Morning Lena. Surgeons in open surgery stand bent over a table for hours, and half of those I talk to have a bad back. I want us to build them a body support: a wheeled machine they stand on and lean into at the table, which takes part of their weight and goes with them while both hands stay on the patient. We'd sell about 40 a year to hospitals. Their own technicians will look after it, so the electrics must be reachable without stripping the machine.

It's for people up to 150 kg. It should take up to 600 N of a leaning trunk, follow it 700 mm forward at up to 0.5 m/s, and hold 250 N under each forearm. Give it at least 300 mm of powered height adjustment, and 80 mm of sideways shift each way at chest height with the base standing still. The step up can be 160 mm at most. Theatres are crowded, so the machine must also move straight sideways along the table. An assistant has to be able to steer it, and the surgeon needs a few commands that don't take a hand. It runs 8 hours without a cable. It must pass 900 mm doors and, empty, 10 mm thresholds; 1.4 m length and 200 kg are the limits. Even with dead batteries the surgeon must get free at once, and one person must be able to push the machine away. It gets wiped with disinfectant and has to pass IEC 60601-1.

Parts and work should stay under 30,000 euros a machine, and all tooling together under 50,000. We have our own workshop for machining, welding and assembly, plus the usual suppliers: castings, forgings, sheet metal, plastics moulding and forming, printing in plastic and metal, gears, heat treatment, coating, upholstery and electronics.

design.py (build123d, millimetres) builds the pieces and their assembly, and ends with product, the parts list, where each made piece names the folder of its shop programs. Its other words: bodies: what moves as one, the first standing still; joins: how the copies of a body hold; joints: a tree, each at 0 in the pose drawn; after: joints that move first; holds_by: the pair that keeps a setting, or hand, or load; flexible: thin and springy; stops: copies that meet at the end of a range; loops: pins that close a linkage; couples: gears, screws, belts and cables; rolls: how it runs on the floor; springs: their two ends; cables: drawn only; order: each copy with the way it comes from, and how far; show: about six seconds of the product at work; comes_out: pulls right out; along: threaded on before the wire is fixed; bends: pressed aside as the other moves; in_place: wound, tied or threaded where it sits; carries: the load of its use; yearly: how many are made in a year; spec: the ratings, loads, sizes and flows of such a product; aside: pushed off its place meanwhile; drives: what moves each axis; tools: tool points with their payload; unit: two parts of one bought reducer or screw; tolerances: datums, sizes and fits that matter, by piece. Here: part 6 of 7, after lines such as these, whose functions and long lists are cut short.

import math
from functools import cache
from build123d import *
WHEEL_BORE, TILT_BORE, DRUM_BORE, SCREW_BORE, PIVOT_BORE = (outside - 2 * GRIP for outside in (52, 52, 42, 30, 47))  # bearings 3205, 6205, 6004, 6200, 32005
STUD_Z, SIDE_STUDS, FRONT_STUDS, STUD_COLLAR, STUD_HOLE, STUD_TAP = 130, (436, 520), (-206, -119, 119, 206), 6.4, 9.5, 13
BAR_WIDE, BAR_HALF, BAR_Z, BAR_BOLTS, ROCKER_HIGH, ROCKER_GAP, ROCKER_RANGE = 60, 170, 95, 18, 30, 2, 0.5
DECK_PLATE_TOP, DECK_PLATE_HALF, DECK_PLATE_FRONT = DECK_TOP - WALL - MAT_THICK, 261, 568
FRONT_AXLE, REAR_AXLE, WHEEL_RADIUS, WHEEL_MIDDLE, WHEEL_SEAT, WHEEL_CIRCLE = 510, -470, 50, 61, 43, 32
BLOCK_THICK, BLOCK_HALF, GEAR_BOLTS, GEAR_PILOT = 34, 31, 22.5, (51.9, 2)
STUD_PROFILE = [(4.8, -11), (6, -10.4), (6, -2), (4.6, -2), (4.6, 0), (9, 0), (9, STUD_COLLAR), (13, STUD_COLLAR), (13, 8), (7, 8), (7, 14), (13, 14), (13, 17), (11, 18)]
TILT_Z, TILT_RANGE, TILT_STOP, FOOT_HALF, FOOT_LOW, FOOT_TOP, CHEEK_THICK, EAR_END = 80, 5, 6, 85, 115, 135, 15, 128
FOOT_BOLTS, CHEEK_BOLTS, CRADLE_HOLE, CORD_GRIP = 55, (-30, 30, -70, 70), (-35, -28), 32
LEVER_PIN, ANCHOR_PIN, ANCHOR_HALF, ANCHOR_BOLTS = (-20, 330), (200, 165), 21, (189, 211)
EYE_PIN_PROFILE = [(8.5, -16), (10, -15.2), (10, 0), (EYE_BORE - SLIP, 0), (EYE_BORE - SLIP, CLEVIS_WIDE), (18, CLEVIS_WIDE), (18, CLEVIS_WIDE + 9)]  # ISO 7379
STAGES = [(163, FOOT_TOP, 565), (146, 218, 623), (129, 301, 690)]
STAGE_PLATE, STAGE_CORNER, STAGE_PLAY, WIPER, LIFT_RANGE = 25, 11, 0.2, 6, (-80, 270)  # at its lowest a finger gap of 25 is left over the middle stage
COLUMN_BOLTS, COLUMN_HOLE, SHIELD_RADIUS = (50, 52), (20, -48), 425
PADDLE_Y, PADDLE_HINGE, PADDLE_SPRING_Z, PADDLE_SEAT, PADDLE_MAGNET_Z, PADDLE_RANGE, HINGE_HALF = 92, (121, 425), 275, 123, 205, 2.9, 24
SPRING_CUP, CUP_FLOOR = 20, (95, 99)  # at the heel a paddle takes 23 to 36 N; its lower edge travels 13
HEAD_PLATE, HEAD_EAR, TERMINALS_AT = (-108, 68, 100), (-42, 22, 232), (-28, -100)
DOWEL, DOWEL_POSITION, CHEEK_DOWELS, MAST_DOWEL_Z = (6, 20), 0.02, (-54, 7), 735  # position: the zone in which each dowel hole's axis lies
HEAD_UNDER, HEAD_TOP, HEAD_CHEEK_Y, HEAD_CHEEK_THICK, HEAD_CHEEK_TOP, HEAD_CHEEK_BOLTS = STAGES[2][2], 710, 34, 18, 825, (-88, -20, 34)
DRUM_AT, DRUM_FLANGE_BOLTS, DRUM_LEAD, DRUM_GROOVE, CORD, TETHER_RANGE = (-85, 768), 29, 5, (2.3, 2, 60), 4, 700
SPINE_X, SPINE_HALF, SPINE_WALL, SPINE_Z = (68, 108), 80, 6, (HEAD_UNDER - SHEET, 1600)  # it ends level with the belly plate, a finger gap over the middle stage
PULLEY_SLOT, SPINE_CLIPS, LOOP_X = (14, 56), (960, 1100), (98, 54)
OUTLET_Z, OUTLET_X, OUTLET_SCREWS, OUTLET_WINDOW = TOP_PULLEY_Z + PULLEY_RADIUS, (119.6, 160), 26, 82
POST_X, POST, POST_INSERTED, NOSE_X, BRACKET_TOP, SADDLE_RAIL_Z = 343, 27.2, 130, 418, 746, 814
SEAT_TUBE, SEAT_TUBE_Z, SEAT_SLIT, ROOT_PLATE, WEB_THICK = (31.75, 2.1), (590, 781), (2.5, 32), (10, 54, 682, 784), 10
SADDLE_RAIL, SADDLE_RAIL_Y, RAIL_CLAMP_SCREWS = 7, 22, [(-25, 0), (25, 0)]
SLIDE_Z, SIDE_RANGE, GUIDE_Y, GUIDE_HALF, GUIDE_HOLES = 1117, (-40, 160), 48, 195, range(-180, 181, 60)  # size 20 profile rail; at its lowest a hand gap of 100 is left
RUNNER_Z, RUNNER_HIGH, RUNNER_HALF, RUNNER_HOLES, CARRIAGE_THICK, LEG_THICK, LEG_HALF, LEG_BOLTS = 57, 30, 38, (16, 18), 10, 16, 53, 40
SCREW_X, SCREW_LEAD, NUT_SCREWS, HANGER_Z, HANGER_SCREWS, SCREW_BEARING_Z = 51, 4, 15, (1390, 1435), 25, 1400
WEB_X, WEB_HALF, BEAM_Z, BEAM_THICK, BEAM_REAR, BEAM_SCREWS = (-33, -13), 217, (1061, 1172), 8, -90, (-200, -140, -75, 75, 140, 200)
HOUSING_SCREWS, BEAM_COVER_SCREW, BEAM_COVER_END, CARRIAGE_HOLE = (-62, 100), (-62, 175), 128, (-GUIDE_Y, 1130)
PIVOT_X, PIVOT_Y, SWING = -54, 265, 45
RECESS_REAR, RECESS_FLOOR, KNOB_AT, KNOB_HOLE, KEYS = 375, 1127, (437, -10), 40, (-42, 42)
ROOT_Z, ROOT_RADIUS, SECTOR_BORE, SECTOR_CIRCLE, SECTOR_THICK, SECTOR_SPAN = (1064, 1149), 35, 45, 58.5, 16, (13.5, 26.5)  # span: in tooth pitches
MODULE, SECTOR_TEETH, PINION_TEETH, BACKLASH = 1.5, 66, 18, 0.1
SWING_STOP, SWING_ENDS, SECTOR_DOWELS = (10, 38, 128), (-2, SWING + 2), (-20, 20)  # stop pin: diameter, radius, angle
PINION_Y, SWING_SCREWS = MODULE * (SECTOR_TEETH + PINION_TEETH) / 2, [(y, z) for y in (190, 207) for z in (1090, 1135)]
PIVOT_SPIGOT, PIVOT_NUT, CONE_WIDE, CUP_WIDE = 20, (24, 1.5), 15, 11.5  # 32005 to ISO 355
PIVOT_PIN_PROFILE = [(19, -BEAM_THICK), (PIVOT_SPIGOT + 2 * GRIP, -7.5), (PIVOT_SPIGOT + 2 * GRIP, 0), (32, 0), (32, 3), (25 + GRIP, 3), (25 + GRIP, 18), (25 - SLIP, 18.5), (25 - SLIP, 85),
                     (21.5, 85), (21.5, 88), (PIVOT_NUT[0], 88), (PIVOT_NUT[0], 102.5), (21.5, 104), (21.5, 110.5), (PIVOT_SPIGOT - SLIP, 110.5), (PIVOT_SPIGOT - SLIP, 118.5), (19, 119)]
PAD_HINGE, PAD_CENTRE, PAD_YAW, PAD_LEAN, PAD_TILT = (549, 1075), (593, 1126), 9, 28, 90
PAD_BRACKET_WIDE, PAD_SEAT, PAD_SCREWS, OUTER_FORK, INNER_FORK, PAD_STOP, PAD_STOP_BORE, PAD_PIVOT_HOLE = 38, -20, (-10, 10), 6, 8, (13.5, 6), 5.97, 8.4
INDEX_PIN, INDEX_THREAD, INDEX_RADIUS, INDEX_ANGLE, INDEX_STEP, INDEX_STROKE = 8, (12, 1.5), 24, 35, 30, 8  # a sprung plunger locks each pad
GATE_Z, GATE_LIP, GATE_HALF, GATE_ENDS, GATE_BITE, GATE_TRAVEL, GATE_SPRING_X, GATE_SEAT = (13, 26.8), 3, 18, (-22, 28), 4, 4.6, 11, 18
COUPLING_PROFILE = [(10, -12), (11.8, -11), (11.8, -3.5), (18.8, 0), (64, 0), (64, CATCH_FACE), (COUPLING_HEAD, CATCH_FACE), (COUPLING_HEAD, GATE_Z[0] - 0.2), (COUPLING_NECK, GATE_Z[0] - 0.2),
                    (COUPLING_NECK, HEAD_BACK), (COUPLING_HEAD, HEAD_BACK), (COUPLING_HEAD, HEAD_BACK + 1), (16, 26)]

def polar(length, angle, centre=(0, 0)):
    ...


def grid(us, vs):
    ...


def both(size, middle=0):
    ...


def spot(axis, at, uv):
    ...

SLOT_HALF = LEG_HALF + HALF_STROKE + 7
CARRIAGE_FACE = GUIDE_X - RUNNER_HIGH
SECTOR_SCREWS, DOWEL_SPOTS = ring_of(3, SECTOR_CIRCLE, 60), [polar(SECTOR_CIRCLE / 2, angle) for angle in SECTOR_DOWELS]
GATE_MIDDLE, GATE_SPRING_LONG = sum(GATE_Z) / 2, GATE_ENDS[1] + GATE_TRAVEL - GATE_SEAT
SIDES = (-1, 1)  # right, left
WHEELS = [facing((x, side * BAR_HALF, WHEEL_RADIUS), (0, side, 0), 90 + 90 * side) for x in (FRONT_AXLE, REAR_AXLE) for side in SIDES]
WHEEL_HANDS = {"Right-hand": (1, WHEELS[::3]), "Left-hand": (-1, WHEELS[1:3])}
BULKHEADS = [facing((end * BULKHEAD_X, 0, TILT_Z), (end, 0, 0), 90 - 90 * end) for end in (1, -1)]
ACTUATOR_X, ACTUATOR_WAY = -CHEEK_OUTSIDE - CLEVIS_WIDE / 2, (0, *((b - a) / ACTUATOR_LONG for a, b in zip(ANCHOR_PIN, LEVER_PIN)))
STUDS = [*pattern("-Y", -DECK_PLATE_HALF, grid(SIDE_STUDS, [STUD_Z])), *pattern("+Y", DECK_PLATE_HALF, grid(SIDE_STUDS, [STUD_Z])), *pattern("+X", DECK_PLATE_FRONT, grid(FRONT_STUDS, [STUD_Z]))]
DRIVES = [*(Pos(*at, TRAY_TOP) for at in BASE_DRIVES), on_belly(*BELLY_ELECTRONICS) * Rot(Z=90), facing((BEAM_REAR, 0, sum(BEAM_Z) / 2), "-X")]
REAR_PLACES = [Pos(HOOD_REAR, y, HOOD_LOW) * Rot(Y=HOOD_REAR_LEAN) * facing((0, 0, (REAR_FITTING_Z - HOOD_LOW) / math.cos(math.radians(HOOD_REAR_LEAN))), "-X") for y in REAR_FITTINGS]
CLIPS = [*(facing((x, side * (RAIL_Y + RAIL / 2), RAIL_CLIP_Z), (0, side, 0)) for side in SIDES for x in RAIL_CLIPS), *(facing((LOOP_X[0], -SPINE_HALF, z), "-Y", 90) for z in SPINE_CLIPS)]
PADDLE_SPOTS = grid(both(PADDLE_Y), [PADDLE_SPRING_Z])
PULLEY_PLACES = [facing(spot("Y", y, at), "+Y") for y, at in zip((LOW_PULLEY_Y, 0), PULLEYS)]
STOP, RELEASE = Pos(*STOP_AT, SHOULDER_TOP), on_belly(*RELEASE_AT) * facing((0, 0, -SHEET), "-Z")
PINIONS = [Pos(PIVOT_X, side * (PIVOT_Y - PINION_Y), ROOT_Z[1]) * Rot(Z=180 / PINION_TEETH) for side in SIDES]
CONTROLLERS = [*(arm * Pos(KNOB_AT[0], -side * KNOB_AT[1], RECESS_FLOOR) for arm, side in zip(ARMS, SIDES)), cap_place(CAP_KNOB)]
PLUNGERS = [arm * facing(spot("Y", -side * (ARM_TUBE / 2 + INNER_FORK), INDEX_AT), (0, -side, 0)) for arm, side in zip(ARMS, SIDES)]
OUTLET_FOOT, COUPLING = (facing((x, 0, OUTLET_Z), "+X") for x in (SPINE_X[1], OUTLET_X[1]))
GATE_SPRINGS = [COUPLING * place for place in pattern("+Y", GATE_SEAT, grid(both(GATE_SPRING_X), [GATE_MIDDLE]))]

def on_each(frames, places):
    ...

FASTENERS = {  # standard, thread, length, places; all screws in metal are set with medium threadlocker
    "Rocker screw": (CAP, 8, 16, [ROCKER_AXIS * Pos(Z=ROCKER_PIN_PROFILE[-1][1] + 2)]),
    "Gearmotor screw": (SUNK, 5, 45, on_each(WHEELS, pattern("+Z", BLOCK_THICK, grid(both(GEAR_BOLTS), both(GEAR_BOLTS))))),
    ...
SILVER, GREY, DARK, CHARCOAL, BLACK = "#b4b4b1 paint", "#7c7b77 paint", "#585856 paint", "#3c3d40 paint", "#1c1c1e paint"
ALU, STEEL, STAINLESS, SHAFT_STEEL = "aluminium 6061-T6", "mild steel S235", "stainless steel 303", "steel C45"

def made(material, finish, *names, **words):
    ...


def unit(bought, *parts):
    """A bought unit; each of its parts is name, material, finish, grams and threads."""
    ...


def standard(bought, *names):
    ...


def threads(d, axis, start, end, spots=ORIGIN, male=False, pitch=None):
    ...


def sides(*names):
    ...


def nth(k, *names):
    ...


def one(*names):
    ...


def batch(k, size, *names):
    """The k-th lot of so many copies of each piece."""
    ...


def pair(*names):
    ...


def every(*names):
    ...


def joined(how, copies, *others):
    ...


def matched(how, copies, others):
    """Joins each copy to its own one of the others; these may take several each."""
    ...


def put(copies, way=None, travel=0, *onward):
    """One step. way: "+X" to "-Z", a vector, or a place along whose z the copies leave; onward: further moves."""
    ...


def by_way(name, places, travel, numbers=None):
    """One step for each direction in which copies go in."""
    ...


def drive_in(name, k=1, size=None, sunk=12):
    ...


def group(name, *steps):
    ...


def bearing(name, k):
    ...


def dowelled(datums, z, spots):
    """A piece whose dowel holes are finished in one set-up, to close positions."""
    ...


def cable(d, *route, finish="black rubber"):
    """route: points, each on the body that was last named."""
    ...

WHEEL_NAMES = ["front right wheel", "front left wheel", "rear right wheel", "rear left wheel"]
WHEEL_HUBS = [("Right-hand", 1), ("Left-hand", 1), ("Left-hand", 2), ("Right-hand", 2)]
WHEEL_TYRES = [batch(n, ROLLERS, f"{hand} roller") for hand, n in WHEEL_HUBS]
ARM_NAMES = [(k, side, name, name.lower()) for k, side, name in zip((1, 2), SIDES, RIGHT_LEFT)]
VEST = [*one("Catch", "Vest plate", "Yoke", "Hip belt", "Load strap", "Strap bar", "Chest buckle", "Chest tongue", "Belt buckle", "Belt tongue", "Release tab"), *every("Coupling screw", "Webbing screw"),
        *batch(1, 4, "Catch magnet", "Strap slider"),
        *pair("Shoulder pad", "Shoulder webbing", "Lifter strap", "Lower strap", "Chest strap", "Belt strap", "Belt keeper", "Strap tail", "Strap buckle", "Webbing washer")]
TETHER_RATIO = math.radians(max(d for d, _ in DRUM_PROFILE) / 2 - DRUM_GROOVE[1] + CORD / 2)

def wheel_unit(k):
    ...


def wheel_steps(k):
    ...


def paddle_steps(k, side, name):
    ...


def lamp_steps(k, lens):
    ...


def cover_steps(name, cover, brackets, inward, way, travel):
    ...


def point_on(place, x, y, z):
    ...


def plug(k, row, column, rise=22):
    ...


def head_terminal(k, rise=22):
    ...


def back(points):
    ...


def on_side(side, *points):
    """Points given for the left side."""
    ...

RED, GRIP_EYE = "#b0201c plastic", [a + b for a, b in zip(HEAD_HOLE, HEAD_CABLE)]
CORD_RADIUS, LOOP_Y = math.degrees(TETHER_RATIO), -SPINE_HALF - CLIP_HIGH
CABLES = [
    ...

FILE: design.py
    cable(6, "head", *head_terminal(1, 6), (-10, -84, 760), (16, -88, 772), (45, -91, 798), (72, -91, 816), (83, -92, 840), (86, -91, 870), *((LOOP_X[0], LOOP_Y, z) for z in (930, *SPINE_CLIPS, 1120)),
          "carriage", *(spot("Y", LOOP_Y, polar((LOOP_X[0] - LOOP_X[1]) / 2, angle, (sum(LOOP_X) / 2, 1250))) for angle in range(0, 181, 45)), (LOOP_X[1], LOOP_Y, 1170), (51, -83, 1143),
          (46, -72, 1131), (38, -56, 1130), *((x, *CARRIAGE_HOLE) for x in (24, 0, -36)), (-62, -50, 1134), (-90, -56, 1146), (-125, -58, 1150), *back(plug(5, -1, -1))),
    *(cable(6, "carriage", *plug(5, side, 0), *on_side(side, (-135, 62, 1114), (-95, 62, 1108), (-72, 52, 1106))) for side in SIDES),
    *(cable(4, "carriage", *plug(5, side, 1), *on_side(side, (-130, 62, 1078), (-85, 100, 1070), (-62, 190, 1069), (-50, 218, 1070)),
            f"{name} arm", *on_side(side, (-24, 237, 1094), (-15, 251, 1110), (-3, 259, 1112), (22, 251, 1111), (56, 239, 1104), (100, 238, 1096), (290, 238, 1095), (335, 238, 1104), (362, 249, 1112), (378, 264, 1112), (383, 272, 1117))) for _, side, _, name in ARM_NAMES),
    *(cable(2, f"{name} arm", *(point_on(CONTROLLERS[k - 1], share * x, 0, z) for share, z in ((1, 0), (1, -8), (0.7, -16), (0.4, -16), (0.3, -10)))) for k, _, _, name in ARM_NAMES for x in KEYS),
]

product = {
    "name": "Surgeon body support",
    "yearly": 40,
    "pieces": {
        **made(STEEL, BLACK, "Chassis plate", "Frame rail", "Cross bar", "Outrigger", "Gusset", "Panel bar", "Bearer", "Battery tray", "Rocker", "Control tube"),
        **made(STEEL, "zinc steel", "Root plate", "Saddle web", "Seat tube", "Tray", "Battery strap", "Cap bracket"),
        **made(STEEL, DARK, "Outer fork", "Inner fork"),
        **made(ALU, DARK, "Pad bracket"),
        **made(SHAFT_STEEL, "blackened steel", "Rocker pin", "Wheel axle", "Tilt shaft", "Drum", "Sector", "Pinion"),
        **made(SHAFT_STEEL, "blackened steel", "Pivot pin", threads=threads(PIVOT_NUT[0], "Z", *(z for d, z in PIVOT_PIN_PROFILE if d == PIVOT_NUT[0]), male=True, pitch=PIVOT_NUT[1])),
        **made(STAINLESS, "stainless steel", "Gate"),
        **made(STAINLESS, "stainless steel", "Stud", threads=threads(6, "Z", STUD_PROFILE[0][1], STUD_PROFILE[2][1], male=True)),
        **made("phosphor bronze", "bronze", "Rocker bush"),
        **made("spring steel", "steel", "Paddle spring"),
        **made("stainless steel 304", "stainless steel", "Gate spring"),
        **made(ALU, "aluminium", "Wheel block", "Bulkhead", "Column foot", "Front cheek", "Head plate", "Head cheek", "Pulley lug", "Spine block", "Carriage", "Screw hanger",
               "Beam web", "Arm root", "Pulley", "Wheel spacer", "Bearing sleeve", "End stop", "Tube plug", "Clevis", "Actuator anchor", "Outlet block", "Strap bar"),
        **made(ALU, "black anodised", "Beam plate"),
        **made(ALU, "aluminium", "Lever cheek", threads=threads(10, "X", 0, CHEEK_THICK, [LEVER_PIN])),
        **made(ALU, "aluminium", "Deck plate", threads=[*(t for side in SIDES for t in threads(6, "Y", side * DECK_PLATE_HALF, side * (DECK_PLATE_HALF - STUD_TAP), grid(SIDE_STUDS, [STUD_Z]))),
                                                        *threads(6, "X", DECK_PLATE_FRONT, DECK_PLATE_FRONT - STUD_TAP, grid(FRONT_STUDS, [STUD_Z]))]),
        **made("aluminium 6063-T6", "aluminium", "Spine", "Arm tube"),
        **made("aluminium 5052-H32", "aluminium", "Skirt bracket", "Tail bracket", "Hood bracket"),
        **made("aluminium 5052-H32", GREY, "Belly plate"),
        **made(ALU, "#2b3138 paint", "Vest plate", "Catch"),
        **made("acetal (POM)", "black plastic", "Outlet"),
        **made("stainless steel 420", "stainless steel", "Coupling"),
        **made("ABS", CHARCOAL, "Deck cover", "Front bumper", "Rear bumper", "Front panel", *sides("skirt", "side panel")),
        **made("ABS", GREY, "Hood", "Tail cover", "Hatch"),
        **made("ABS", SILVER, "Control shell", "Mast front", "Mast rear"),
        **made("ABS", "black plastic", "Mast band"),
        **made("PA12", CHARCOAL, "Corner plate", "Column shield", "Beam cover", "Pivot guard", *sides("paddle", "elbow")),
        **made("PA12", SILVER, "Control cap", "Housing top", "Housing bottom", *sides("shoulder", "bracket shell")),
        **made("PA12", GREY, *sides("upper shell", "lower shell", "chin", "nose", "pad tray")),
        **made("PA12", "white plastic", "Paddle hinge", "Spring cup", "Mast rib", "Hatch ledge", *sides("hatch tab")),
        **made("resin", "#d8141e plastic", "Mast lens", *sides("tail lens")),
        **made("foam", "#72736e plastic", "Cushion"),
        **made("fabric", "#a3a7b0 fabric", "Yoke", "Shoulder pad"),
        **made("fabric", "#2b3540 fabric", "Hip belt", "Shoulder webbing"),
        **made("fabric", "#3a4754 fabric", "Lifter strap", "Lower strap", "Chest strap", "Belt strap", "Belt keeper", "Strap tail"),
        **made("fabric", "#c8141c fabric", "Load strap"),
        **made("foam", "black rubber", "Battery pad"),
        **made("FR4", "green", "Controller board", "Lamp board"),

        **unit("brushless gear motor 24 V 100 W, planetary gearbox 40:1, with brake and encoder",
               ("Wheel gearmotor", "steel", "#2a2a2c paint", 1750, *threads(5, "Z", 0, -12, grid(both(GEAR_BOLTS), both(GEAR_BOLTS)))), ("Wheel motor shaft", "steel", "steel", 40)),
        **{name: piece for hand in WHEEL_HANDS for name, piece in unit(
            f"heavy-duty mecanum wheel 100 mm, {hand.lower()}, 200 kg", (f"{hand} wheel", "steel", "zinc steel", 720), (f"{hand} roller", "polyurethane", "#55565a plastic", 20)).items()},
        **unit("self-locking linear actuator 24 V 3000 N, stroke 35, with encoder and limit switches",
               ("Tilt actuator", "aluminium", "#77787a paint", 1500), ("Tilt rod", "stainless steel", "stainless steel", 250)),
        **unit("three-stage lifting column: linear actuator 24 V 4000 N, stroke 350, with motor, telescopic lead screw, brake, encoder and limit switches",
               ("Column base", "aluminium", "aluminium", 5600, *threads(10, "Z", FOOT_TOP, FOOT_TOP + STAGE_PLATE, grid(both(FOOT_BOLTS), both(FOOT_BOLTS)))),
               ("Column middle", "aluminium", "aluminium", 3600), ("Column drive", "steel", "#2a2a2c paint", 2300),
               ("Column top", "aluminium", "aluminium", 3600, *threads(10, "Z", HEAD_UNDER, HEAD_UNDER - STAGE_PLATE + 2, grid(both(COLUMN_BOLTS[0]), both(COLUMN_BOLTS[1])))),
               ("Lower wiper", "acetal", "#6f7478 plastic", 40), ("Upper wiper", "acetal", "#6f7478 plastic", 35)),
        **unit("servo gear motor 24 V 400 W, right-angle gearbox 15:1, with encoder", ("Winch gearmotor", "steel", "#2a2a2c paint", 2700), ("Winch motor shaft", "steel", "steel", 40)),
        **unit("spring-applied brake 24 V 20 W 30 N m, with shaft and absolute encoder", ("Winch brake", "steel", "blackened steel", 1200), ("Brake shaft", "steel", "steel", 40)),
        **unit("brushless gear motor 24 V 60 W, planetary gearbox 14:1, with brake and encoder", ("Side gearmotor", "steel", "#2a2a2c paint", 600), ("Side motor shaft", "steel", "steel", 5)),
        **{name: piece for _, side, hand, _ in ARM_NAMES for name, piece in unit(
            f"brushless gear motor 24 V 50 W, {hand.lower()}-hand right-angle gearbox 40:1, with brake, 35 N m slip clutch and absolute encoder",
            (f"{hand} swing gearmotor", "steel", "#2a2a2c paint", 1200, *threads(5, "X", WEB_X[0] - PIVOT_X, WEB_X[0] - PIVOT_X - 12, [(side * y, z) for y, z in SWING_SCREWS])),
            (f"{hand} swing shaft", "steel", "steel", 28)).items()},
        **unit("lead screw Tr16 x 4 with its nut block, end machined for a fixed bearing",
               ("Lead screw", "steel", "steel", 480, *threads(10, "Z", SCREW_BEARING_Z + 8, HANGER_Z[1] - 3, male=True)),
               ("Lead nut", "bronze", "bronze", 240, *threads(5, "X", CARRIAGE_FACE - SCREW_X, CARRIAGE_FACE - SCREW_X + 10, grid(both(NUT_SCREWS), [0])))),
        **unit("profile rail, size 20 x 390", ("Guide rail", "steel", "steel", 860)),
        **unit("sealed ball runner block, size 20", ("Runner", "steel", "steel", 300, *threads(5, "X", -RUNNER_HIGH, 8 - RUNNER_HIGH, grid(both(RUNNER_HOLES[0]), both(RUNNER_HOLES[1]))))),
        **unit("tapered roller bearing 32005", ("Pivot inner ring", "steel", "steel", 75), ("Pivot outer ring", "steel", "steel", 40)),
        **unit("sealed double-row angular contact ball bearing 3205-2RS", ("Wheel inner ring", "steel", "steel", 70), ("Wheel outer ring", "steel", "steel", 110)),
        **unit("thin lock nut M24 x 1.5", ("Pivot nut", "steel", "zinc steel", 55, *threads(PIVOT_NUT[0], "Z", 0, 12, pitch=PIVOT_NUT[1]))),
        **unit("shoulder screw ISO 7379 12 x 45, M10", ("Eye pin", "steel", "blackened steel", 65, *threads(10, "Z", EYE_PIN_PROFILE[0][1], 0, male=True))),
        **unit("spring index plunger, hardened pin 8 mm, M12 x 1.5",
               ("Index plunger", "stainless steel", "stainless steel", 12, *threads(INDEX_THREAD[0], "Z", 0.5 - INNER_FORK, 0, male=True, pitch=INDEX_THREAD[1])),
               ("Index pin", "stainless steel", "black plastic", 15)),
        **unit("rubber buffer pad 30 x 30 x 11.5, 70 Shore A", ("Rocker buffer", "rubber", "black rubber", 13)),
        **unit("ceramic eyelet 12 x 28", ("Fairlead", "ceramic", "black plastic", 34)),
        **unit("insulating cap for a battery pole", ("Pole cap", "PVC", "black rubber", 3)),
        **unit("NiMH battery pack 24 V 0.8 Ah, with charger and fuse", ("Reserve battery", "ABS", "#2a2a2c plastic", 290)),
        **unit("momentary push button switch 22 mm 24 V 5 A", ("Release button", "stainless steel", "stainless steel", 35, *threads(22, "Z", 0, -12, male=True, pitch=1))),
        **unit("terminal block 32 V 60 A, with blade fuses of 30 and 20 A", ("Terminal block", "PA6", "black plastic", 70)),
        **unit("lit self-adhesive membrane key switch 16 x 26", ("Key", "PC", "#9fc4e8 plastic", 1)),
        **unit("gel battery 12 V 33 Ah", ("Battery", "ABS", "#4a4c50 plastic", 10500)),
        **unit("fuse holder with MIDI fuse 58 V 100 A", ("Fuse holder", "PA6", "black plastic", 45)),
        **unit("two-channel servo drive 24 V 2 x 30 A, CAN, with brake outputs, brake release input and safe torque off", ("Servo drive", "aluminium", "#3b5f94 paint", 280)),
        **unit("terminal and fuse box 32 V 125 A, with fuses of 50, 3 x 30, 10 and 3 A", ("Fuse box", "PA6", "black plastic", 260)),
        **unit("latching push button switch 22 mm 24 V 5 A", ("Main switch", "stainless steel", "stainless steel", 35, *threads(22, "Z", 0, -12, male=True, pitch=1))),
        **unit("charging socket 22 mm 24 V 10 A, with inhibit contact", ("Charging socket", "PA6", "black plastic", 16, *threads(22, "Z", 0, -12, male=True, pitch=1))),
        **unit("DC contactor 125 A, coil 24 V 3 W", ("Contactor", "PA6", "black plastic", 170)),
        **unit("brake resistor 3.3 ohm 100 W", ("Brake resistor", "aluminium", "aluminium", 190)),
        **unit("Hall proximity sensor 24 V, switching at 20 mT", ("Heel switch", "PA6", "black plastic", 8)),
        **unit("self-adhesive pressure-sensitive switch mat 24 V, two channels, CAN, 2 mm thick, switching at 25 N", ("Deck mat", "PVC", "black rubber", 540)),
        **unit("inductive proximity sensor 24 V, range 4 mm", ("Limit switch", "PA6", "black plastic", 12)),
        **unit("load measuring pin 8 mm 2 kN, with amplifier", ("Load pin", "stainless steel", "stainless steel", 22)),
        **unit("emergency stop switch 22 mm, 2 NC contacts 24 V 3 A", ("Stop button", "stainless steel", "stainless steel", 45, *threads(22, "Z", 0, -14, male=True, pitch=1)),
               ("Stop head", "aluminium", "#c01020 paint", 25)),
        **unit("lit push button switch 16 mm 24 V", ("Button", "stainless steel", "stainless steel", 18, *threads(16, "Z", 0, -10, male=True, pitch=1))),
        **unit("six-axis hand controller module 24 V, CAN", ("Hand controller", "stainless steel", "stainless steel", 70, *threads(KNOB_HOLE, "Z", 0, -10, male=True, pitch=1.5)),
               ("Controller cap", "TPE", "black rubber", 35)),
        **unit("panel nut M22 x 1", ("Panel nut", "brass", "nickel", 9, *threads(22, "Z", 0, 4, pitch=1))),
        **unit("panel nut M16 x 1", ("Button nut", "brass", "nickel", 3, *threads(16, "Z", 0, 3, pitch=1))),
        **unit("panel nut M40 x 1.5", ("Controller nut", "brass", "nickel", 19, *threads(KNOB_HOLE, "Z", 0, 4, pitch=1.5))),
        **unit("bicycle saddle with 7 mm rails", ("Saddle", "polyurethane", "#17171a plastic", 330), ("Saddle rails", "steel", "blackened steel", 105)),
        **unit("seat post 27.2 x 160", ("Seat post", "aluminium", "#1c1c1e paint", 190)),
        **unit("saddle rail clamp plate", ("Rail clamp", "aluminium", "#1c1c1e paint", 70, *threads(6, "Z", 1, 9, RAIL_CLAMP_SCREWS))),
        **unit("quick-release seat post clamp 31.8", ("Seat collar", "aluminium", "chrome", 45)),
        **unit("friction washer 8.4 x 20 x 1", ("Friction washer", "phenolic laminate", "#6b4a2b plastic", 0.4)),
        **unit("large washer ISO 7093 8.4 x 24 x 2", ("Rocker washer", "steel", "zinc steel", 6)),
        **unit("spacer washer 5.3 x 10 x 2", ("Webbing washer", "stainless steel", "stainless steel", 0.9)),
        **unit("spacer washer 8.2 x 12 x 3", ("Pulley spacer", "steel", "zinc steel", 1.4)),
        **unit("cord pull tab", ("Release tab", "acetal", RED, 2)),
        **unit("centre-grooved pin ISO 8742 4 x 70", ("Hinge pin", "steel", "steel", 7)),
        **unit("split cord grip for a 25 mm hole, one cable", ("Head cord grip", "rubber", "black rubber", 6)),
        **unit("split cord grip for a 32 mm hole, two cables", ("Foot cord grip", "rubber", "black rubber", 10)),
        **unit("self-adhesive cable clip 7 mm", ("Cable clip", "PA6", "black plastic", 1)),
        **unit("cable grommet for a 30 mm hole", ("Grommet", "rubber", "black rubber", 4)),
        **unit("side-release buckle 20 mm", ("Chest buckle", "acetal", "#2b3138 plastic", 5), ("Chest tongue", "acetal", "#2b3138 plastic", 3)),
        **unit("ladder buckle 25 mm", ("Strap buckle", "acetal", "#2b3138 plastic", 6)),
        **unit("webbing slider 25 mm", ("Strap slider", "acetal", "#2b3138 plastic", 7)),
        **unit("side-release buckle 38 mm, both halves adjustable", ("Belt buckle", "acetal", "#2b3138 plastic", 12), ("Belt tongue", "acetal", "#2b3138 plastic", 8)),
        "Slot brush": {"bought": f"self-adhesive strip brush 32 x {2 * SLOT_HALF + 8:g}", "material": "PA6", "finish": "black plastic", "grams": 12, "flexible": True},
        "Circlip": {"bought": "circlip DIN 471 25 x 1.2", "material": "spring steel", "finish": "blackened steel", "grams": 1, "flexible": True},
        **standard("BEARING 6004", "Drum outer ring", "Drum inner ring"),
        **standard("BEARING 6205", "Tilt outer ring", "Tilt inner ring"),
        **standard("BEARING 608", "Pulley outer ring", "Pulley inner ring"),
        **standard("BEARING 6200", "Screw outer ring", "Screw inner ring"),
        **standard("INSERT M4x6", "Paddle insert", "Hatch insert", "Shoulder insert", "Bracket insert", "Shell insert", "Cap insert"),
        **standard("STANDOFF M3x8", "Standoff"), **standard("CLINCH M4", "Clinch nut"), **standard("ISO7089 M10", "Eye washer"), **standard("ISO7040 M10", "Bearing nut", "Eye nut"), **standard("MAGNET 10x3", "Magnet"),
        **standard("MAGNET 6x3", "Catch magnet"), **standard("ISO7089 M5", "Pad washer"), **standard("ISO2338 8x36", "Pulley pin"), **standard("ISO2338 6x40", "Pad stop pin"),
        **standard("ISO2338 6x20", "Dowel"), **standard("ISO2338 6x80", "Drum keeper"), **standard("ISO2338 4x36", "Pulley keeper"), **standard("ISO2338 10x30", "Swing stop pin", "Cradle dowel"),
        **{name: {"bought": f"{kind} {'M' * (kind != 'TAPPING')}{d}x{length}"} for name, (kind, d, length, _) in FASTENERS.items()},
    },
    "bodies": {
        "base": one("Chassis plate"),
        "rocker": [*one("Rocker", "Rocker bush"), *pair("Rocker buffer"), *wheel_unit(3), *wheel_unit(4)],
        **{name: [*nth(k, "Wheel axle", "Circlip", "Wheel motor shaft", "Wheel inner ring"), *batch(k, 4, "Wheel screw"), f"{hand} wheel-{n}", *WHEEL_TYRES[k - 1]]
           for k, (name, (hand, n)) in enumerate(zip(WHEEL_NAMES, WHEEL_HUBS), 1)},
        **{f"{side} paddle": [f"{name} paddle-1", *nth(k, "Paddle insert", "Magnet", "Paddle stop screw")] for k, _, name, side in ARM_NAMES},
        "cradle": [*one("Tilt shaft", "Column foot", "Front cheek", "Lever cheek", "Column base", "Lower wiper", "Column drive", "Column shield", "Foot cord grip"), *pair("Tilt inner ring"),
                   "Clevis-1", "Eye pin-2", *batch(1, 4, "Cradle dowel"), *every("Cradle bolt", "Set screw", "Foot bolt", "Clevis bolt")],
        "tilt actuator": one("Tilt actuator"),
        "tilt rod": one("Tilt rod"),
        "column middle": one("Column middle", "Upper wiper"),

        "head": [*one("Column top", "Head plate", "Winch brake", "Winch gearmotor", "Load pin", "Pulley pin", "Control tube", "Belly plate", "Control shell", "Control cap",
                      *sides("shoulder", "bracket shell"), "Stop button", "Stop head", "Head cord grip", "Spine", "Mast front", "Mast rear", "Mast lens", "Mast band", "Outlet",
                      "Root plate", "Saddle web", "Seat tube", "Seat collar", "Screw hanger", "Screw outer ring", "Bearing sleeve", "Side gearmotor", "Terminal block", "Cap bracket",
                      "Fairlead", "Outlet block", "Release button"),
                 *pair("Head cheek", "Drum outer ring", "Button", "Button nut", "Spine block", "Mast rib", "Bracket insert", "Guide rail", "Limit switch",
                       "Pulley inner ring", "Cap insert", "Slot brush", "End stop", "Pulley keeper"), *batch(4, 2, "Cable clip"), *batch(1, 6, "Dowel"),
                 *batch(1, 4, "Pulley lug", "Pulley spacer", "Shoulder insert", "Drum keeper"), *batch(2, 2, "Panel nut"), *nth(3, "Hand controller", "Controller cap", "Controller nut", "Lamp board"), *batch(3, 2, "Lamp screw"),
                 "Servo drive-4", "Controller board-2", *batch(2, 4, "Standoff"), *batch(9, 2, "Clinch nut"),
                 *every("Head bolt", "Head cheek bolt", "Winch screw", "Tube bolt", "Belly screw", "Belly tube screw", "Head drive screw", "Head board screw", "Shoulder screw", "Root bolt",
                        "Spine bolt", "Lug screw", "Guide screw", "Hanger screw", "Side motor screw", "Switch screw", "Mast screw", "Outlet bolt", "Outlet screw", "Bracket screw",
                        "Cap screw", "End stop screw", "Band screw", "Terminal screw", "Cap bracket screw", "Flag screw")],
        "drum": [*one("Drum", "Brake shaft", "Winch motor shaft"), *pair("Drum inner ring")],
        "low pulley": nth(1, "Pulley", "Pulley outer ring"),
        "top pulley": nth(2, "Pulley", "Pulley outer ring"),
        "saddle": [*one("Seat post", "Rail clamp", "Saddle rails", "Saddle"), *every("Rail clamp screw")],
        "lead screw": one("Lead screw", "Screw inner ring", "Bearing nut", "Side motor shaft"),
        "carriage": [*one("Carriage", "Lead nut", "Beam web", "Housing top", "Housing bottom", *sides("swing gearmotor")), "Servo drive-5",
                     *pair("Beam plate", "Beam cover", "Pivot guard", "Pivot pin", "Pivot nut"), *batch(1, 4, "Runner", "Pivot inner ring"),
                     *every("Carriage screw", "Leg bolt", "Swing motor screw", "Guard screw", "Beam screw", "Beam drive screw", "Beam cover screw", "Housing screw")],
        **{f"{side} pinion": [f"Pinion-{k}", f"{name} swing shaft-1"] for k, _, name, side in ARM_NAMES},
        **{f"{side} arm": [*nth(k, "Arm root", "Sector", "Swing stop pin", "Arm tube", "Tube plug", "Outer fork", "Inner fork", "Friction washer", "Pad bolt", "Index plunger",
                                "Hand controller", "Controller cap", "Controller nut"), f"Friction washer-{k + 2}", *batch(k + 3, 2, "Dowel"),
                           *one(*(f"{name} {shell}" for shell in ("elbow", "upper shell", "lower shell", "chin", "nose"))),
                           *batch(k, 2, "Pivot outer ring", "Spigot bolt", "Fork screw", "Key"), *batch(k, 3, "Sector screw", "Shell screw", "Shell insert")] for k, _, name, side in ARM_NAMES},
        **{f"{side} pad": [*nth(k, "Pad bracket", "Pad stop pin", "Cushion"), f"{name} pad tray-1", *batch(k, 2, "Pad screw", "Pad washer")] for k, _, name, side in ARM_NAMES},
        **{f"{side} pad lock": nth(k, "Index pin") for k, _, _, side in ARM_NAMES},
        "stud": one("Coupling"),
        "vest": VEST,
        "gate": one("Gate"),
    },
    "joins": [
        *joined("weld", pair("Frame rail"), "Chassis plate-1", *pair("Cross bar")), *joined("weld", [*pair("Cross bar", "Gusset", "Bearer"), *one("Outrigger", "Battery tray")], "Chassis plate-1"),
        ["Outrigger-1", "Frame rail-2", "weld"], *joined("weld", pair("Gusset"), "Panel bar-1"), *joined("glue", pair("Rocker buffer"), "Rocker-1"),
        *joined("weld", one("Root plate", "Seat tube"), "Saddle web-1"),
        ["Rocker pin-1", "Cross bar-2", "press"], ["Rocker bush-1", "Rocker-1", "press"],
        *matched("press", batch(1, 4, "Wheel outer ring"), batch(1, 4, "Wheel block")), *matched("press", batch(1, 4, "Wheel inner ring"), batch(1, 4, "Wheel axle")),
        *matched("press", pair("Tilt outer ring"), pair("Bulkhead")), *joined("press", pair("Tilt inner ring"), "Tilt shaft-1"),
        *joined("press", batch(1, 4, "Cradle dowel"), "Column foot-1"), *matched("press", batch(1, 4, "Cradle dowel"), one("Front cheek", "Lever cheek")),
        *matched("press", pair("Drum outer ring"), pair("Head cheek")), *joined("press", pair("Drum inner ring"), "Drum-1"),
        *matched("press", batch(1, 4, "Pivot outer ring"), pair("Arm root")), *matched("press", ["Pivot inner ring-1", "Pivot inner ring-3"], pair("Pivot pin")),
        *joined("press", pair("Pivot pin"), "Beam plate-2"), *matched("press", pair("Swing stop pin"), pair("Sector")), *matched("press", batch(4, 2, "Dowel") + batch(5, 2, "Dowel"), pair("Arm root")),
        *joined("press", batch(1, 4, "Dowel"), "Head plate-1"), *matched("press", batch(3, 2, "Dowel"), pair("Head cheek")), *joined("press", batch(1, 4, "Drum keeper"), *pair("Head cheek")),
        *matched("press", pair("Pulley keeper"), ["Pulley lug-2", "Pulley lug-4"]), *matched("press", batch(1, 4, "Pole cap"), pair("Battery")),
        ["Screw outer ring-1", "Screw hanger-1", "press"], ["Screw inner ring-1", "Lead screw-1", "press"],
        *matched("press", pair("Pulley outer ring"), pair("Pulley")), *joined("press", [*batch(2, 2, "Pulley lug"), "Pulley inner ring-2"], "Pulley pin-1"),
        # epoxy fills the play in the extruded tubes
        *matched("glue", pair("Arm root"), pair("Arm tube")), *matched("glue", pair("Tube plug"), pair("Arm tube")), *joined("glue", pair("Spine block"), "Spine-1"),
        *matched("press", pair("Hinge pin"), pair("Paddle hinge")), *matched("press", pair("Pad stop pin"), pair("Pad bracket")),
        *joined("press", pair("Cap insert"), "Control cap-1"), *matched("press", pair("Paddle insert"), one(*sides("paddle"))), *matched("press", batch(1, 4, "Shoulder insert"), one(*sides("shoulder"))),
        *joined("press", pair("Bracket insert"), "Right bracket shell-1"), *matched("press", batch(1, 3, "Hatch insert"), one(*sides("hatch tab"), "Hatch ledge")),
        *(join for k, _, name, _ in ARM_NAMES for join in matched("press", batch(k, 3, "Shell insert"), one(f"{name} elbow", *[f"{name} upper shell"] * 2))),
        # keyed, and set with retaining compound; the shafts of the wheel motors, winch motor and brake slide on their keys
        *matched("glue", pair("Pinion"), one(*sides("swing shaft"))),
        *joined("press", batch(1, 12, "Clinch nut"), "Tray-1"), *joined("press", batch(4, 4, "Clinch nut"), "Battery strap-1"), *joined("press", batch(9, 2, "Clinch nut"), "Belly plate-1"), *joined("glue", pair("Battery pad"), "Battery strap-1"),
        *matched("press", batch(1, 8, "Standoff"), one("Tray", "Belly plate")), ["Seat collar-1", "Seat tube-1", "clamp"],
        ["Foot cord grip-1", "Column foot-1", "press"], ["Head cord grip-1", "Head plate-1", "press"],
        *matched("glue", batch(1, 6, "Cable clip"), pair("Frame rail")), *joined("glue", batch(4, 2, "Cable clip"), "Spine-1"),
        ["Deck mat-1", "Deck plate-1", "glue"], ["Deck cover-1", "Deck mat-1", "rests"], ["Column shield-1", "Column base-1", "glue"],
        *matched("glue", batch(1, 6, "Skirt bracket"), one(*sides("skirt"))), *matched("glue", batch(4, 2, "Skirt bracket") + pair("Tail bracket"), one("Front bumper", "Rear bumper")),
        *matched("glue", pair("Corner plate"), one(*sides("skirt"))),
        *joined("glue", [*batch(1, 4, "Hood bracket"), *one("Tail cover", "Hatch ledge", *sides("hatch tab"))], "Hood-1"), *joined("glue", one(*sides("tail lens")), "Tail cover-1"),
        # the front panel and the side panels are one shell, which draws off forward once the deck is off
        *matched("glue", batch(3, 2, "Hood bracket"), one(*sides("side panel"))), *joined("glue", one(*sides("side panel")), "Front panel-1"),
        *matched("glue", pair("Magnet"), one(*sides("paddle"))), *joined("glue", pair("Heel switch", "Spring cup"), "Front panel-1"),
        *joined("glue", one(*sides("shoulder")), "Control shell-1"),
        ["Mast lens-1", "Mast front-1", "glue"], ["Fairlead-1", "Outlet block-1", "glue"], *joined("glue", pair("Slot brush"), "Mast rear-1"),
        *matched("glue", one(*sides("nose")), one(*sides("upper shell"))), *matched("glue", one(*sides("chin")), one(*sides("lower shell"))),
        *matched("glue", pair("Cushion"), one(*sides("pad tray"))), *matched("glue", batch(1, 4, "Key"), one(*sides("upper shell"))),
        *joined("glue", batch(1, 4, "Catch magnet"), "Catch-1"),
        # the padding is bonded to the plate and sewn through its holes; the tails are pull tabs, by which the belt is found behind the back
        *joined("glue", one("Yoke", "Hip belt"), "Vest plate-1"), *joined("sew", pair("Shoulder pad"), "Yoke-1"), *joined("sew", [*pair("Strap tail", "Belt strap", "Belt keeper"), "Load strap-1"], "Hip belt-1"),
        *matched("sew", pair("Shoulder webbing"), pair("Shoulder pad")), *(join for layer in (pair("Lifter strap"), pair("Strap slider"), batch(2, 2, "Strap slider")) for join in matched("sew", layer, pair("Shoulder webbing"))),
        *(join for part in ("Chest strap", "Strap buckle") for join in matched("sew", pair(part), pair("Lifter strap"))),
        # ends that are led round metal or a buckle's bar, and stitched back on themselves
        *joined("tie", pair("Lifter strap", "Lower strap"), "Vest plate-1"), ["Load strap-1", "Strap bar-1", "tie"], *matched("sew", pair("Chest strap"), one("Chest buckle", "Chest tongue")),
        *matched("tie", pair("Belt strap"), one("Belt buckle", "Belt tongue")),  # wound round the adjuster's bar, not sewn: it runs when the buckle is tipped
    ],
    "joints": [
        {"name": "rocker", "type": "hinge", "on": "base", "moves": "rocker", "at": [REAR_AXLE, 0, BAR_Z], "axis": [1, 0, 0], "range": both(ROCKER_RANGE), "holds_by": one("Rocker buffer", "Chassis plate")},
        *({"name": name, "type": "hinge", "on": on, "moves": name, "at": tuple(place.position), "axis": [0, 1, 0]} for name, place, on in zip(WHEEL_NAMES, WHEELS, ("base", "base", "rocker", "rocker"))),
        *({"name": f"{side} paddle", "type": "hinge", "on": "base", "moves": f"{side} paddle", "at": spot("Y", s * PADDLE_Y, PADDLE_HINGE), "axis": [0, 1, 0], "range": [0, PADDLE_RANGE]}
          for _, s, _, side in ARM_NAMES),
        {"name": "tilt", "type": "hinge", "on": "base", "moves": "cradle", "at": [0, 0, TILT_Z], "axis": [1, 0, 0], "range": both(TILT_RANGE)},
        {"name": "actuator swing", "type": "hinge", "on": "base", "moves": "tilt actuator", "at": [ACTUATOR_X, *ANCHOR_PIN], "axis": [1, 0, 0]},
        {"name": "actuator stroke", "type": "slide", "on": "tilt actuator", "moves": "tilt rod", "at": [ACTUATOR_X, *ANCHOR_PIN], "axis": ACTUATOR_WAY},
        {"name": "middle stage", "type": "slide", "on": "cradle", "moves": "column middle", "at": [0, 0, STAGES[0][2]], "axis": [0, 0, 1]},
        {"name": "lift", "type": "slide", "on": "cradle", "moves": "head", "at": [0, 0, STAGES[1][2]], "axis": [0, 0, 1], "range": LIFT_RANGE},
        # 60 of the post's travel are for use, which leaves 70 in the tube; the range runs on until it comes out
        {"name": "saddle post", "type": "slide", "on": "head", "moves": "saddle", "at": [POST_X, 0, SEAT_TUBE_Z[1]], "axis": [0, 0, 1], "range": [0, POST_INSERTED], "comes_out": True,
         "holds_by": ["Seat tube-1", "Seat post-1"]},
        {"name": "side support", "type": "slide", "on": "head", "moves": "carriage", "at": [SCREW_X, 0, SLIDE_Z], "axis": [0, 0, 1], "range": SIDE_RANGE},
        {"name": "lead screw", "type": "hinge", "on": "head", "moves": "lead screw", "at": [SCREW_X, 0, SCREW_BEARING_Z], "axis": [0, 0, 1]},
        *(joint for k, s, _, side in ARM_NAMES for joint in (
            {"name": f"{side} arm", "type": "hinge", "on": "carriage", "moves": f"{side} arm", "at": [PIVOT_X, s * PIVOT_Y, SLIDE_Z], "axis": [0, 0, s], "range": SWING_ENDS},
            {"name": f"{side} pinion", "type": "hinge", "on": "carriage", "moves": f"{side} pinion", "at": tuple(PINIONS[k - 1].position), "axis": [0, 0, s]},
            {"name": f"{side} pad", "type": "hinge", "on": f"{side} arm", "moves": f"{side} pad", "at": [PIVOT_X + PAD_HINGE[0], s * PIVOT_Y, PAD_HINGE[1]], "axis": [0, 1, 0], "range": [0, PAD_TILT],
             "after": {f"{side} pad lock": INDEX_STROKE}, "holds_by": nth(k, "Index pin", "Pad bracket")},
            {"name": f"{side} pad lock", "type": "slide", "on": f"{side} arm", "moves": f"{side} pad lock", "at": tuple(PLUNGERS[k - 1].position), "axis": [0, -s, 0], "range": [0, INDEX_STROKE],
             "holds_by": nth(k, "Index plunger", "Index pin")})),
        # the stud leaves its fairlead and follows the user in all directions
        {"name": "tether", "type": "slide", "on": "head", "moves": "stud", "at": [OUTLET_X[1], 0, OUTLET_Z], "axis": [1, 0, 0], "range": [0, TETHER_RANGE], "comes_out": True},
        {"name": "coupling", "type": "slide", "on": "stud", "moves": "vest", "at": [OUTLET_X[1], 0, OUTLET_Z], "axis": [1, 0, 0], "range": [0, COUPLING_PROFILE[-1][1]], "comes_out": True,
         "after": {"gate": GATE_TRAVEL}, "holds_by": one("Gate", "Coupling")},
        {"name": "gate", "type": "slide", "on": "vest", "moves": "gate", "at": point_on(COUPLING, 0, 0, GATE_MIDDLE), "axis": [0, 0, 1], "range": [0, GATE_TRAVEL]},
        {"name": "drum", "type": "hinge", "on": "head", "moves": "drum", "at": spot("Y", 0, DRUM_AT), "axis": [0, -1, 0]},
        *({"name": name, "type": "hinge", "on": "head", "moves": name, "at": tuple(place.position), "axis": [0, 1, 0]} for name, place in zip(("low pulley", "top pulley"), PULLEY_PLACES)),
    ],
    "stops": [
        *({"joint": "rocker", "at": side * ROCKER_RANGE, "between": [f"Wheel block-{k + 2}", "Chassis plate-1"]} for k, side, _, _ in ARM_NAMES),
        *({"joint": "side support", "at": at, "between": nth(k, "Runner", "End stop")} for k, at in enumerate(SIDE_RANGE, 1)),
        *({"joint": f"{side} arm", "at": at, "between": [f"Swing stop pin-{k}", "Beam plate-1"]} for k, _, _, side in ARM_NAMES for at in SWING_ENDS),
        *({"joint": "gate", "at": at, "between": one("Gate", "Catch")} for at in (0, GATE_TRAVEL)),
        *({"joint": f"{side} paddle", "at": at, "between": copies} for k, _, name, side in ARM_NAMES
          for at, copies in ((0, nth(k, "Paddle stop screw", "Spring cup")), (PADDLE_RANGE, one(f"{name} paddle", "Front panel")))),
        *({"joint": f"{side} pad", "at": at, "between": nth(k, "Pad stop pin", "Outer fork")} for k, _, _, side in ARM_NAMES for at in (0, PAD_TILT)),
        {"joint": "saddle post", "at": 0, "between": one("Seat post", "Seat tube")},
        {"joint": "tether", "at": 0, "between": one("Coupling", "Outlet")},
    ],
    "loops": [{"between": ["tilt rod", "cradle"], "at": [ACTUATOR_X, *LEVER_PIN], "axis": [1, 0, 0]}],
    "couples": [
        {"follows": "middle stage", "drive": "lift", "ratio": 0.5, "between": one("Column middle", "Column top"), "unit": True},
        {"follows": "lead screw", "drive": "side support", "ratio": -360 / SCREW_LEAD, "between": one("Lead screw", "Lead nut"), "unit": True},
        *({"follows": f"{side} pinion", "drive": f"{side} arm", "ratio": -SECTOR_TEETH / PINION_TEETH, "between": nth(k, "Pinion", "Sector")} for k, _, _, side in ARM_NAMES),
        {"follows": "drum", "drive": "tether", "ratio": 1 / TETHER_RATIO, "cable": True},
    ],
    "springs": [
        *({"copy": f"Paddle spring-{k}", "from": ["base", spot("X", CUP_FLOOR[1], PADDLE_SPOTS[k - 1])], "to": [f"{side} paddle", spot("X", PADDLE_SEAT, PADDLE_SPOTS[k - 1])]} for k, _, _, side in ARM_NAMES),
        *({"copy": f"Gate spring-{k}", "from": ["gate", tuple(place.position)], "to": ["vest", point_on(place, 0, 0, GATE_SPRING_LONG)]} for k, place in enumerate(GATE_SPRINGS, 1)),
    ],
    "bends": [*([brush, "Carriage-1"] for brush in pair("Slot brush")), *([buffer, "Chassis plate-1"] for buffer in pair("Rocker buffer"))],
    "rolls": {"along": [1, 0, 0], "wheels": [[name, *tyres] for name, tyres in zip(WHEEL_NAMES, WHEEL_TYRES)]},
    "drives": [
        *({"joint": name, "by": nth(k, "Wheel gearmotor", "Wheel motor shaft"), "rated": 11.5, "peak": 25, "speed": 344, "brake": True} for k, name in enumerate(WHEEL_NAMES, 1)),
        # the tilt holds by its self-locking actuator
        {"joint": "tilt", "by": one("Tilt actuator", "Tilt rod"), "rated": 540, "peak": 540, "speed": 3, "brake": True},
        {"joint": "lift", "by": one("Column drive", "Column top"), "rated": 4000, "peak": 4000, "speed": 16, "brake": True},
        {"joint": "side support", "by": one("Side gearmotor", "Side motor shaft"), "rated": 1000, "peak": 1500, "speed": 14, "brake": True},
        *({"joint": f"{side} arm", "by": one(f"{name} swing gearmotor", f"{name} swing shaft"), "rated": 18, "peak": 50, "speed": 60, "brake": True} for _, _, name, side in ARM_NAMES),
        {"joint": "tether", "by": one("Winch gearmotor", "Winch motor shaft"), "rated": 650, "peak": 900, "speed": 500, "brake": True},
    ],
    "tools": [{"on": "Saddle-1", "at": [POST_X - 60, 0, SADDLE_RAIL_Z + 78], "payload_kg": 150},
              *({"on": f"Cushion-{k}", "at": [PIVOT_X + PAD_CENTRE[0], side * PIVOT_Y, PAD_CENTRE[1] + 40], "payload_kg": 25} for k, side, _, _ in ARM_NAMES)],
    "carries": [{"on": ["Saddle-1"], "newtons": 1500}, {"on": ["Deck cover-1"], "newtons": 1500}, {"on": pair("Cushion"), "newtons": 500}],
    "tolerances": {
        "Head plate": dowelled([[0, 0, HEAD_TOP], [HEAD_PLATE[1], 0, HEAD_TOP - 5]], HEAD_TOP - 5, grid(CHEEK_DOWELS, both(HEAD_CHEEK_Y))),
        "Head cheek": dowelled([[-HEAD_CHEEK_Y, 0, HEAD_TOP], [SPINE_X[0], 0, HEAD_TOP + 10]], HEAD_TOP + 5, grid(CHEEK_DOWELS, [0])),
        "Arm root": dowelled([[SECTOR_CIRCLE / 2, 0, ROOT_Z[1]], [PIVOT_BORE / 2, 0, ROOT_Z[1] - 5]], ROOT_Z[1] - 5, DOWEL_SPOTS),
        "Sector": dowelled([[SECTOR_CIRCLE / 2, 0, 0], [SECTOR_BORE / 2, 0, SECTOR_THICK / 2]], SECTOR_THICK / 2, DOWEL_SPOTS),
        "together": [["Column foot", "Front cheek"], ["Column foot", "Lever cheek"]],
    },
    "cables": CABLES,
    "order": [
        put("Chassis plate-1"), put(pair("Cross bar"), "-Z", 60), put(pair("Frame rail"), "-Z", 60), put("Outrigger-1", "-Z", 60),
        put([*pair("Gusset", "Bearer"), "Battery tray-1"], "+Z", 20), put("Panel bar-1", "+Z", 50),
        put(pair("Grommet"), "+Z", 20), *by_way("Cable clip", CLIPS[:6], 20),
        group("rocker", put("Rocker-1"), put("Rocker bush-1", "+X", 70), put(pair("Rocker buffer"), "+Z", 20)),
        put("@rocker", "-Z", 60), put("Rocker pin-1", "-X", 130), put("Rocker washer-1", "+X", 20), *drive_in("Rocker screw"),
        *(step for k in range(1, 5) for step in wheel_steps(k)),
        put("Actuator anchor-1", "+Z", 40), *drive_in("Anchor bolt"),
        *(group(f"bulkhead {k}", put(nth(k, "Bulkhead")), put(bearing("Tilt", k), place * Rot(X=180), 30)) for k, place in enumerate(BULKHEADS, 1)),
        group("cradle", put("Column foot-1"), put("Foot cord grip-1", "-Z", 20), put("Front cheek-1", "+X", 30), put("Lever cheek-1", "-X", 30), *drive_in("Cradle bolt"), put("Tilt shaft-1", "+X", 260), *drive_in("Set screw"),
              put(batch(1, 2, "Cradle dowel"), "+X", 40), put(batch(2, 2, "Cradle dowel"), "-X", 40), put("@bulkhead 1", "+X", 40), put("@bulkhead 2", "-X", 40)),
        put("@cradle", "-Z", 320), *drive_in("Bulkhead bolt"),
        put(one("Column base", "Lower wiper", "Column drive", "Column middle", "Upper wiper", "Column top"), "+Z", 240), *drive_in("Foot bolt"),
        put("Clevis-1", "-X", 30), *drive_in("Clevis bolt"), put(one("Tilt actuator", "Tilt rod"), (0, 0.6, 0.8), 120), put(pair("Eye pin"), "-X", 80),
        put("Eye washer-1", "+X", 30), put("Eye nut-1", "+X", 30), put("Column shield-1", "+Z", 240),
        group("electronics", put("Tray-1"), put(batch(1, 12, "Clinch nut"), "-Z", 20),
              put([*batch(1, 3, "Servo drive"), "Fuse box-1", *pair("Contactor"), *batch(1, 4, "Standoff")], "+Z", 40), *drive_in("Unit screw"),
              put("Controller board-1", "+Z", 60), *drive_in("Board screw")),
        put("@electronics", "+Z", 80), *drive_in("Tray screw"), put("Brake resistor-1", "-Y", 120), *drive_in("Resistor screw"),
        put(pair("Battery"), "+Z", 200), put(batch(1, 4, "Pole cap"), "+Z", 20), group("battery strap", put("Battery strap-1"), put([*batch(4, 4, "Clinch nut"), *pair("Battery pad")], "-Z", 180)),
        put("@battery strap", "+Z", 190), *drive_in("Strap screw"), put(one("Fuse holder", "Reserve battery"), "+Z", 40), *drive_in("Fuse screw"),
        *(step for k, side, name, _ in ARM_NAMES for step in cover_steps(f"skirt {k}", f"{name} skirt-1", batch(k, 3, "Skirt bracket"), (0, -side, 0), (0, side, 0), 80)),
        *cover_steps("front bumper", "Front bumper-1", batch(4, 2, "Skirt bracket"), "-X", "+X", 90),
        *drive_in("Skirt screw", 1, 8), *(put(nth(k, "Corner plate"), (0, side, 0), 20) for k, side, _, _ in ARM_NAMES),
        *(lamp_steps(k, f"{name} tail lens-1") for k, _, name, _ in ARM_NAMES),
        group("hood", put("Hood-1"), put("Tail cover-1", "-X", 40), *(put([*batch(k, 2, "Hood bracket"), f"{name} hatch tab-1"], (0, -side, 0), 60) for k, side, name, _ in ARM_NAMES),
              put("Hatch ledge-1", "-Z", 30), *by_way("Hatch insert", on_each(FASTENERS["Hatch screw"][3], [Rot(X=180)]), 20), put("@lamp 1", "+Z", 60), put("@lamp 2", "+Z", 60),
              put(one("Main switch", "Charging socket"), REAR_PLACES[0], 40), put(pair("Panel nut"), REAR_PLACES[0] * Rot(X=180), 40)),
        put("@hood", "+Z", 600), *cover_steps("rear bumper", "Rear bumper-1", pair("Tail bracket"), "+X", "-X", 160), *drive_in("Skirt screw", 5, 2),
        group("front shell", put("Front panel-1"), *(step for k, side, name, _ in ARM_NAMES for step in (
            *paddle_steps(k, side, name), *cover_steps(f"side panel {k}", f"{name} side panel-1", nth(k + 4, "Hood bracket"), (0, -side, 0), (0, side, 0), 140)))),
        put("@front shell", "+X", 920), *drive_in("Panel screw"), *drive_in("Hood screw"),
        put("Deck plate-1", "+X", 600), *drive_in("Deck screw"), put("Deck mat-1", "+Z", 14, [500, 0, 0]),
        put("Deck cover-1", "+X", 620), *by_way("Stud", STUDS, 30), put("Hatch-1", (-1, 0, 1), 200), *drive_in("Hatch screw"),
        *(group(f"cheek {k}", put(nth(k, "Head cheek")), put(bearing("Drum", k), (0, side, 0), 30)) for k, side, _, _ in ARM_NAMES),
        group("head plate", put("Head plate-1"), put(batch(1, 4, "Dowel"), "+Z", 20)),
        group("winch", put("Drum-1"), put("@cheek 1", "-Y", 30), put("@cheek 2", "+Y", 30), put("@head plate", "-Z", 30), *drive_in("Head cheek bolt"),
              put(batch(1, 4, "Drum keeper"), "+Y", 90), put(batch(3, 2, "Dowel"), "+X", 30)),
        put("@winch", "+Z", 40), put("Head cord grip-1", "+Z", 20), *drive_in("Head bolt"), put("Terminal block-1", "+Z", 40), *drive_in("Terminal screw"),
        put(one("Winch brake", "Brake shaft"), "-Y", 80), put(one("Winch gearmotor", "Winch motor shaft"), "+Y", 80), *drive_in("Winch screw"),
        put("Control tube-1", "-X", 140), *drive_in("Tube bolt", sunk=24),
        group("belly", put("Belly plate-1"), put(batch(9, 2, "Clinch nut"), DRIVES[3] * Rot(X=180), 20), put("Release button-1", RELEASE, 40), put("Panel nut-3", DRIVES[3], 40),
              put(["Servo drive-4", *batch(2, 4, "Standoff")], DRIVES[3], 40), *drive_in("Head drive screw"), put("Controller board-2", DRIVES[3], 40), *drive_in("Head board screw")),
        put("@belly", "-X", 220), *drive_in("Belly screw"), *drive_in("Belly tube screw"),
        *(group(f"pulley {k}", put(nth(k, "Pulley")), put(bearing("Pulley", k), "+Y", 20),
                *(put(nth(n, name), way, 20) for name in ("Pulley spacer", "Pulley lug") for n, way in ((2 * k - 1, "-Y"), (2 * k, "+Y"))), put([pin, f"Pulley keeper-{k}"], "+Y", 50), *flag)
          for k, pin, flag in ((1, "Load pin-1", drive_in("Flag screw")), (2, "Pulley pin-1", []))),
        group("screw", put("Screw hanger-1"), put(bearing("Screw", 1), "+Z", 50), put(one("Lead screw", "Lead nut"), "-Z", 60), put("Bearing nut-1", "+Z", 40), put("Bearing sleeve-1", "+Z", 40),
              put(one("Side gearmotor", "Side motor shaft"), "+Z", 40), *drive_in("Side motor screw")),
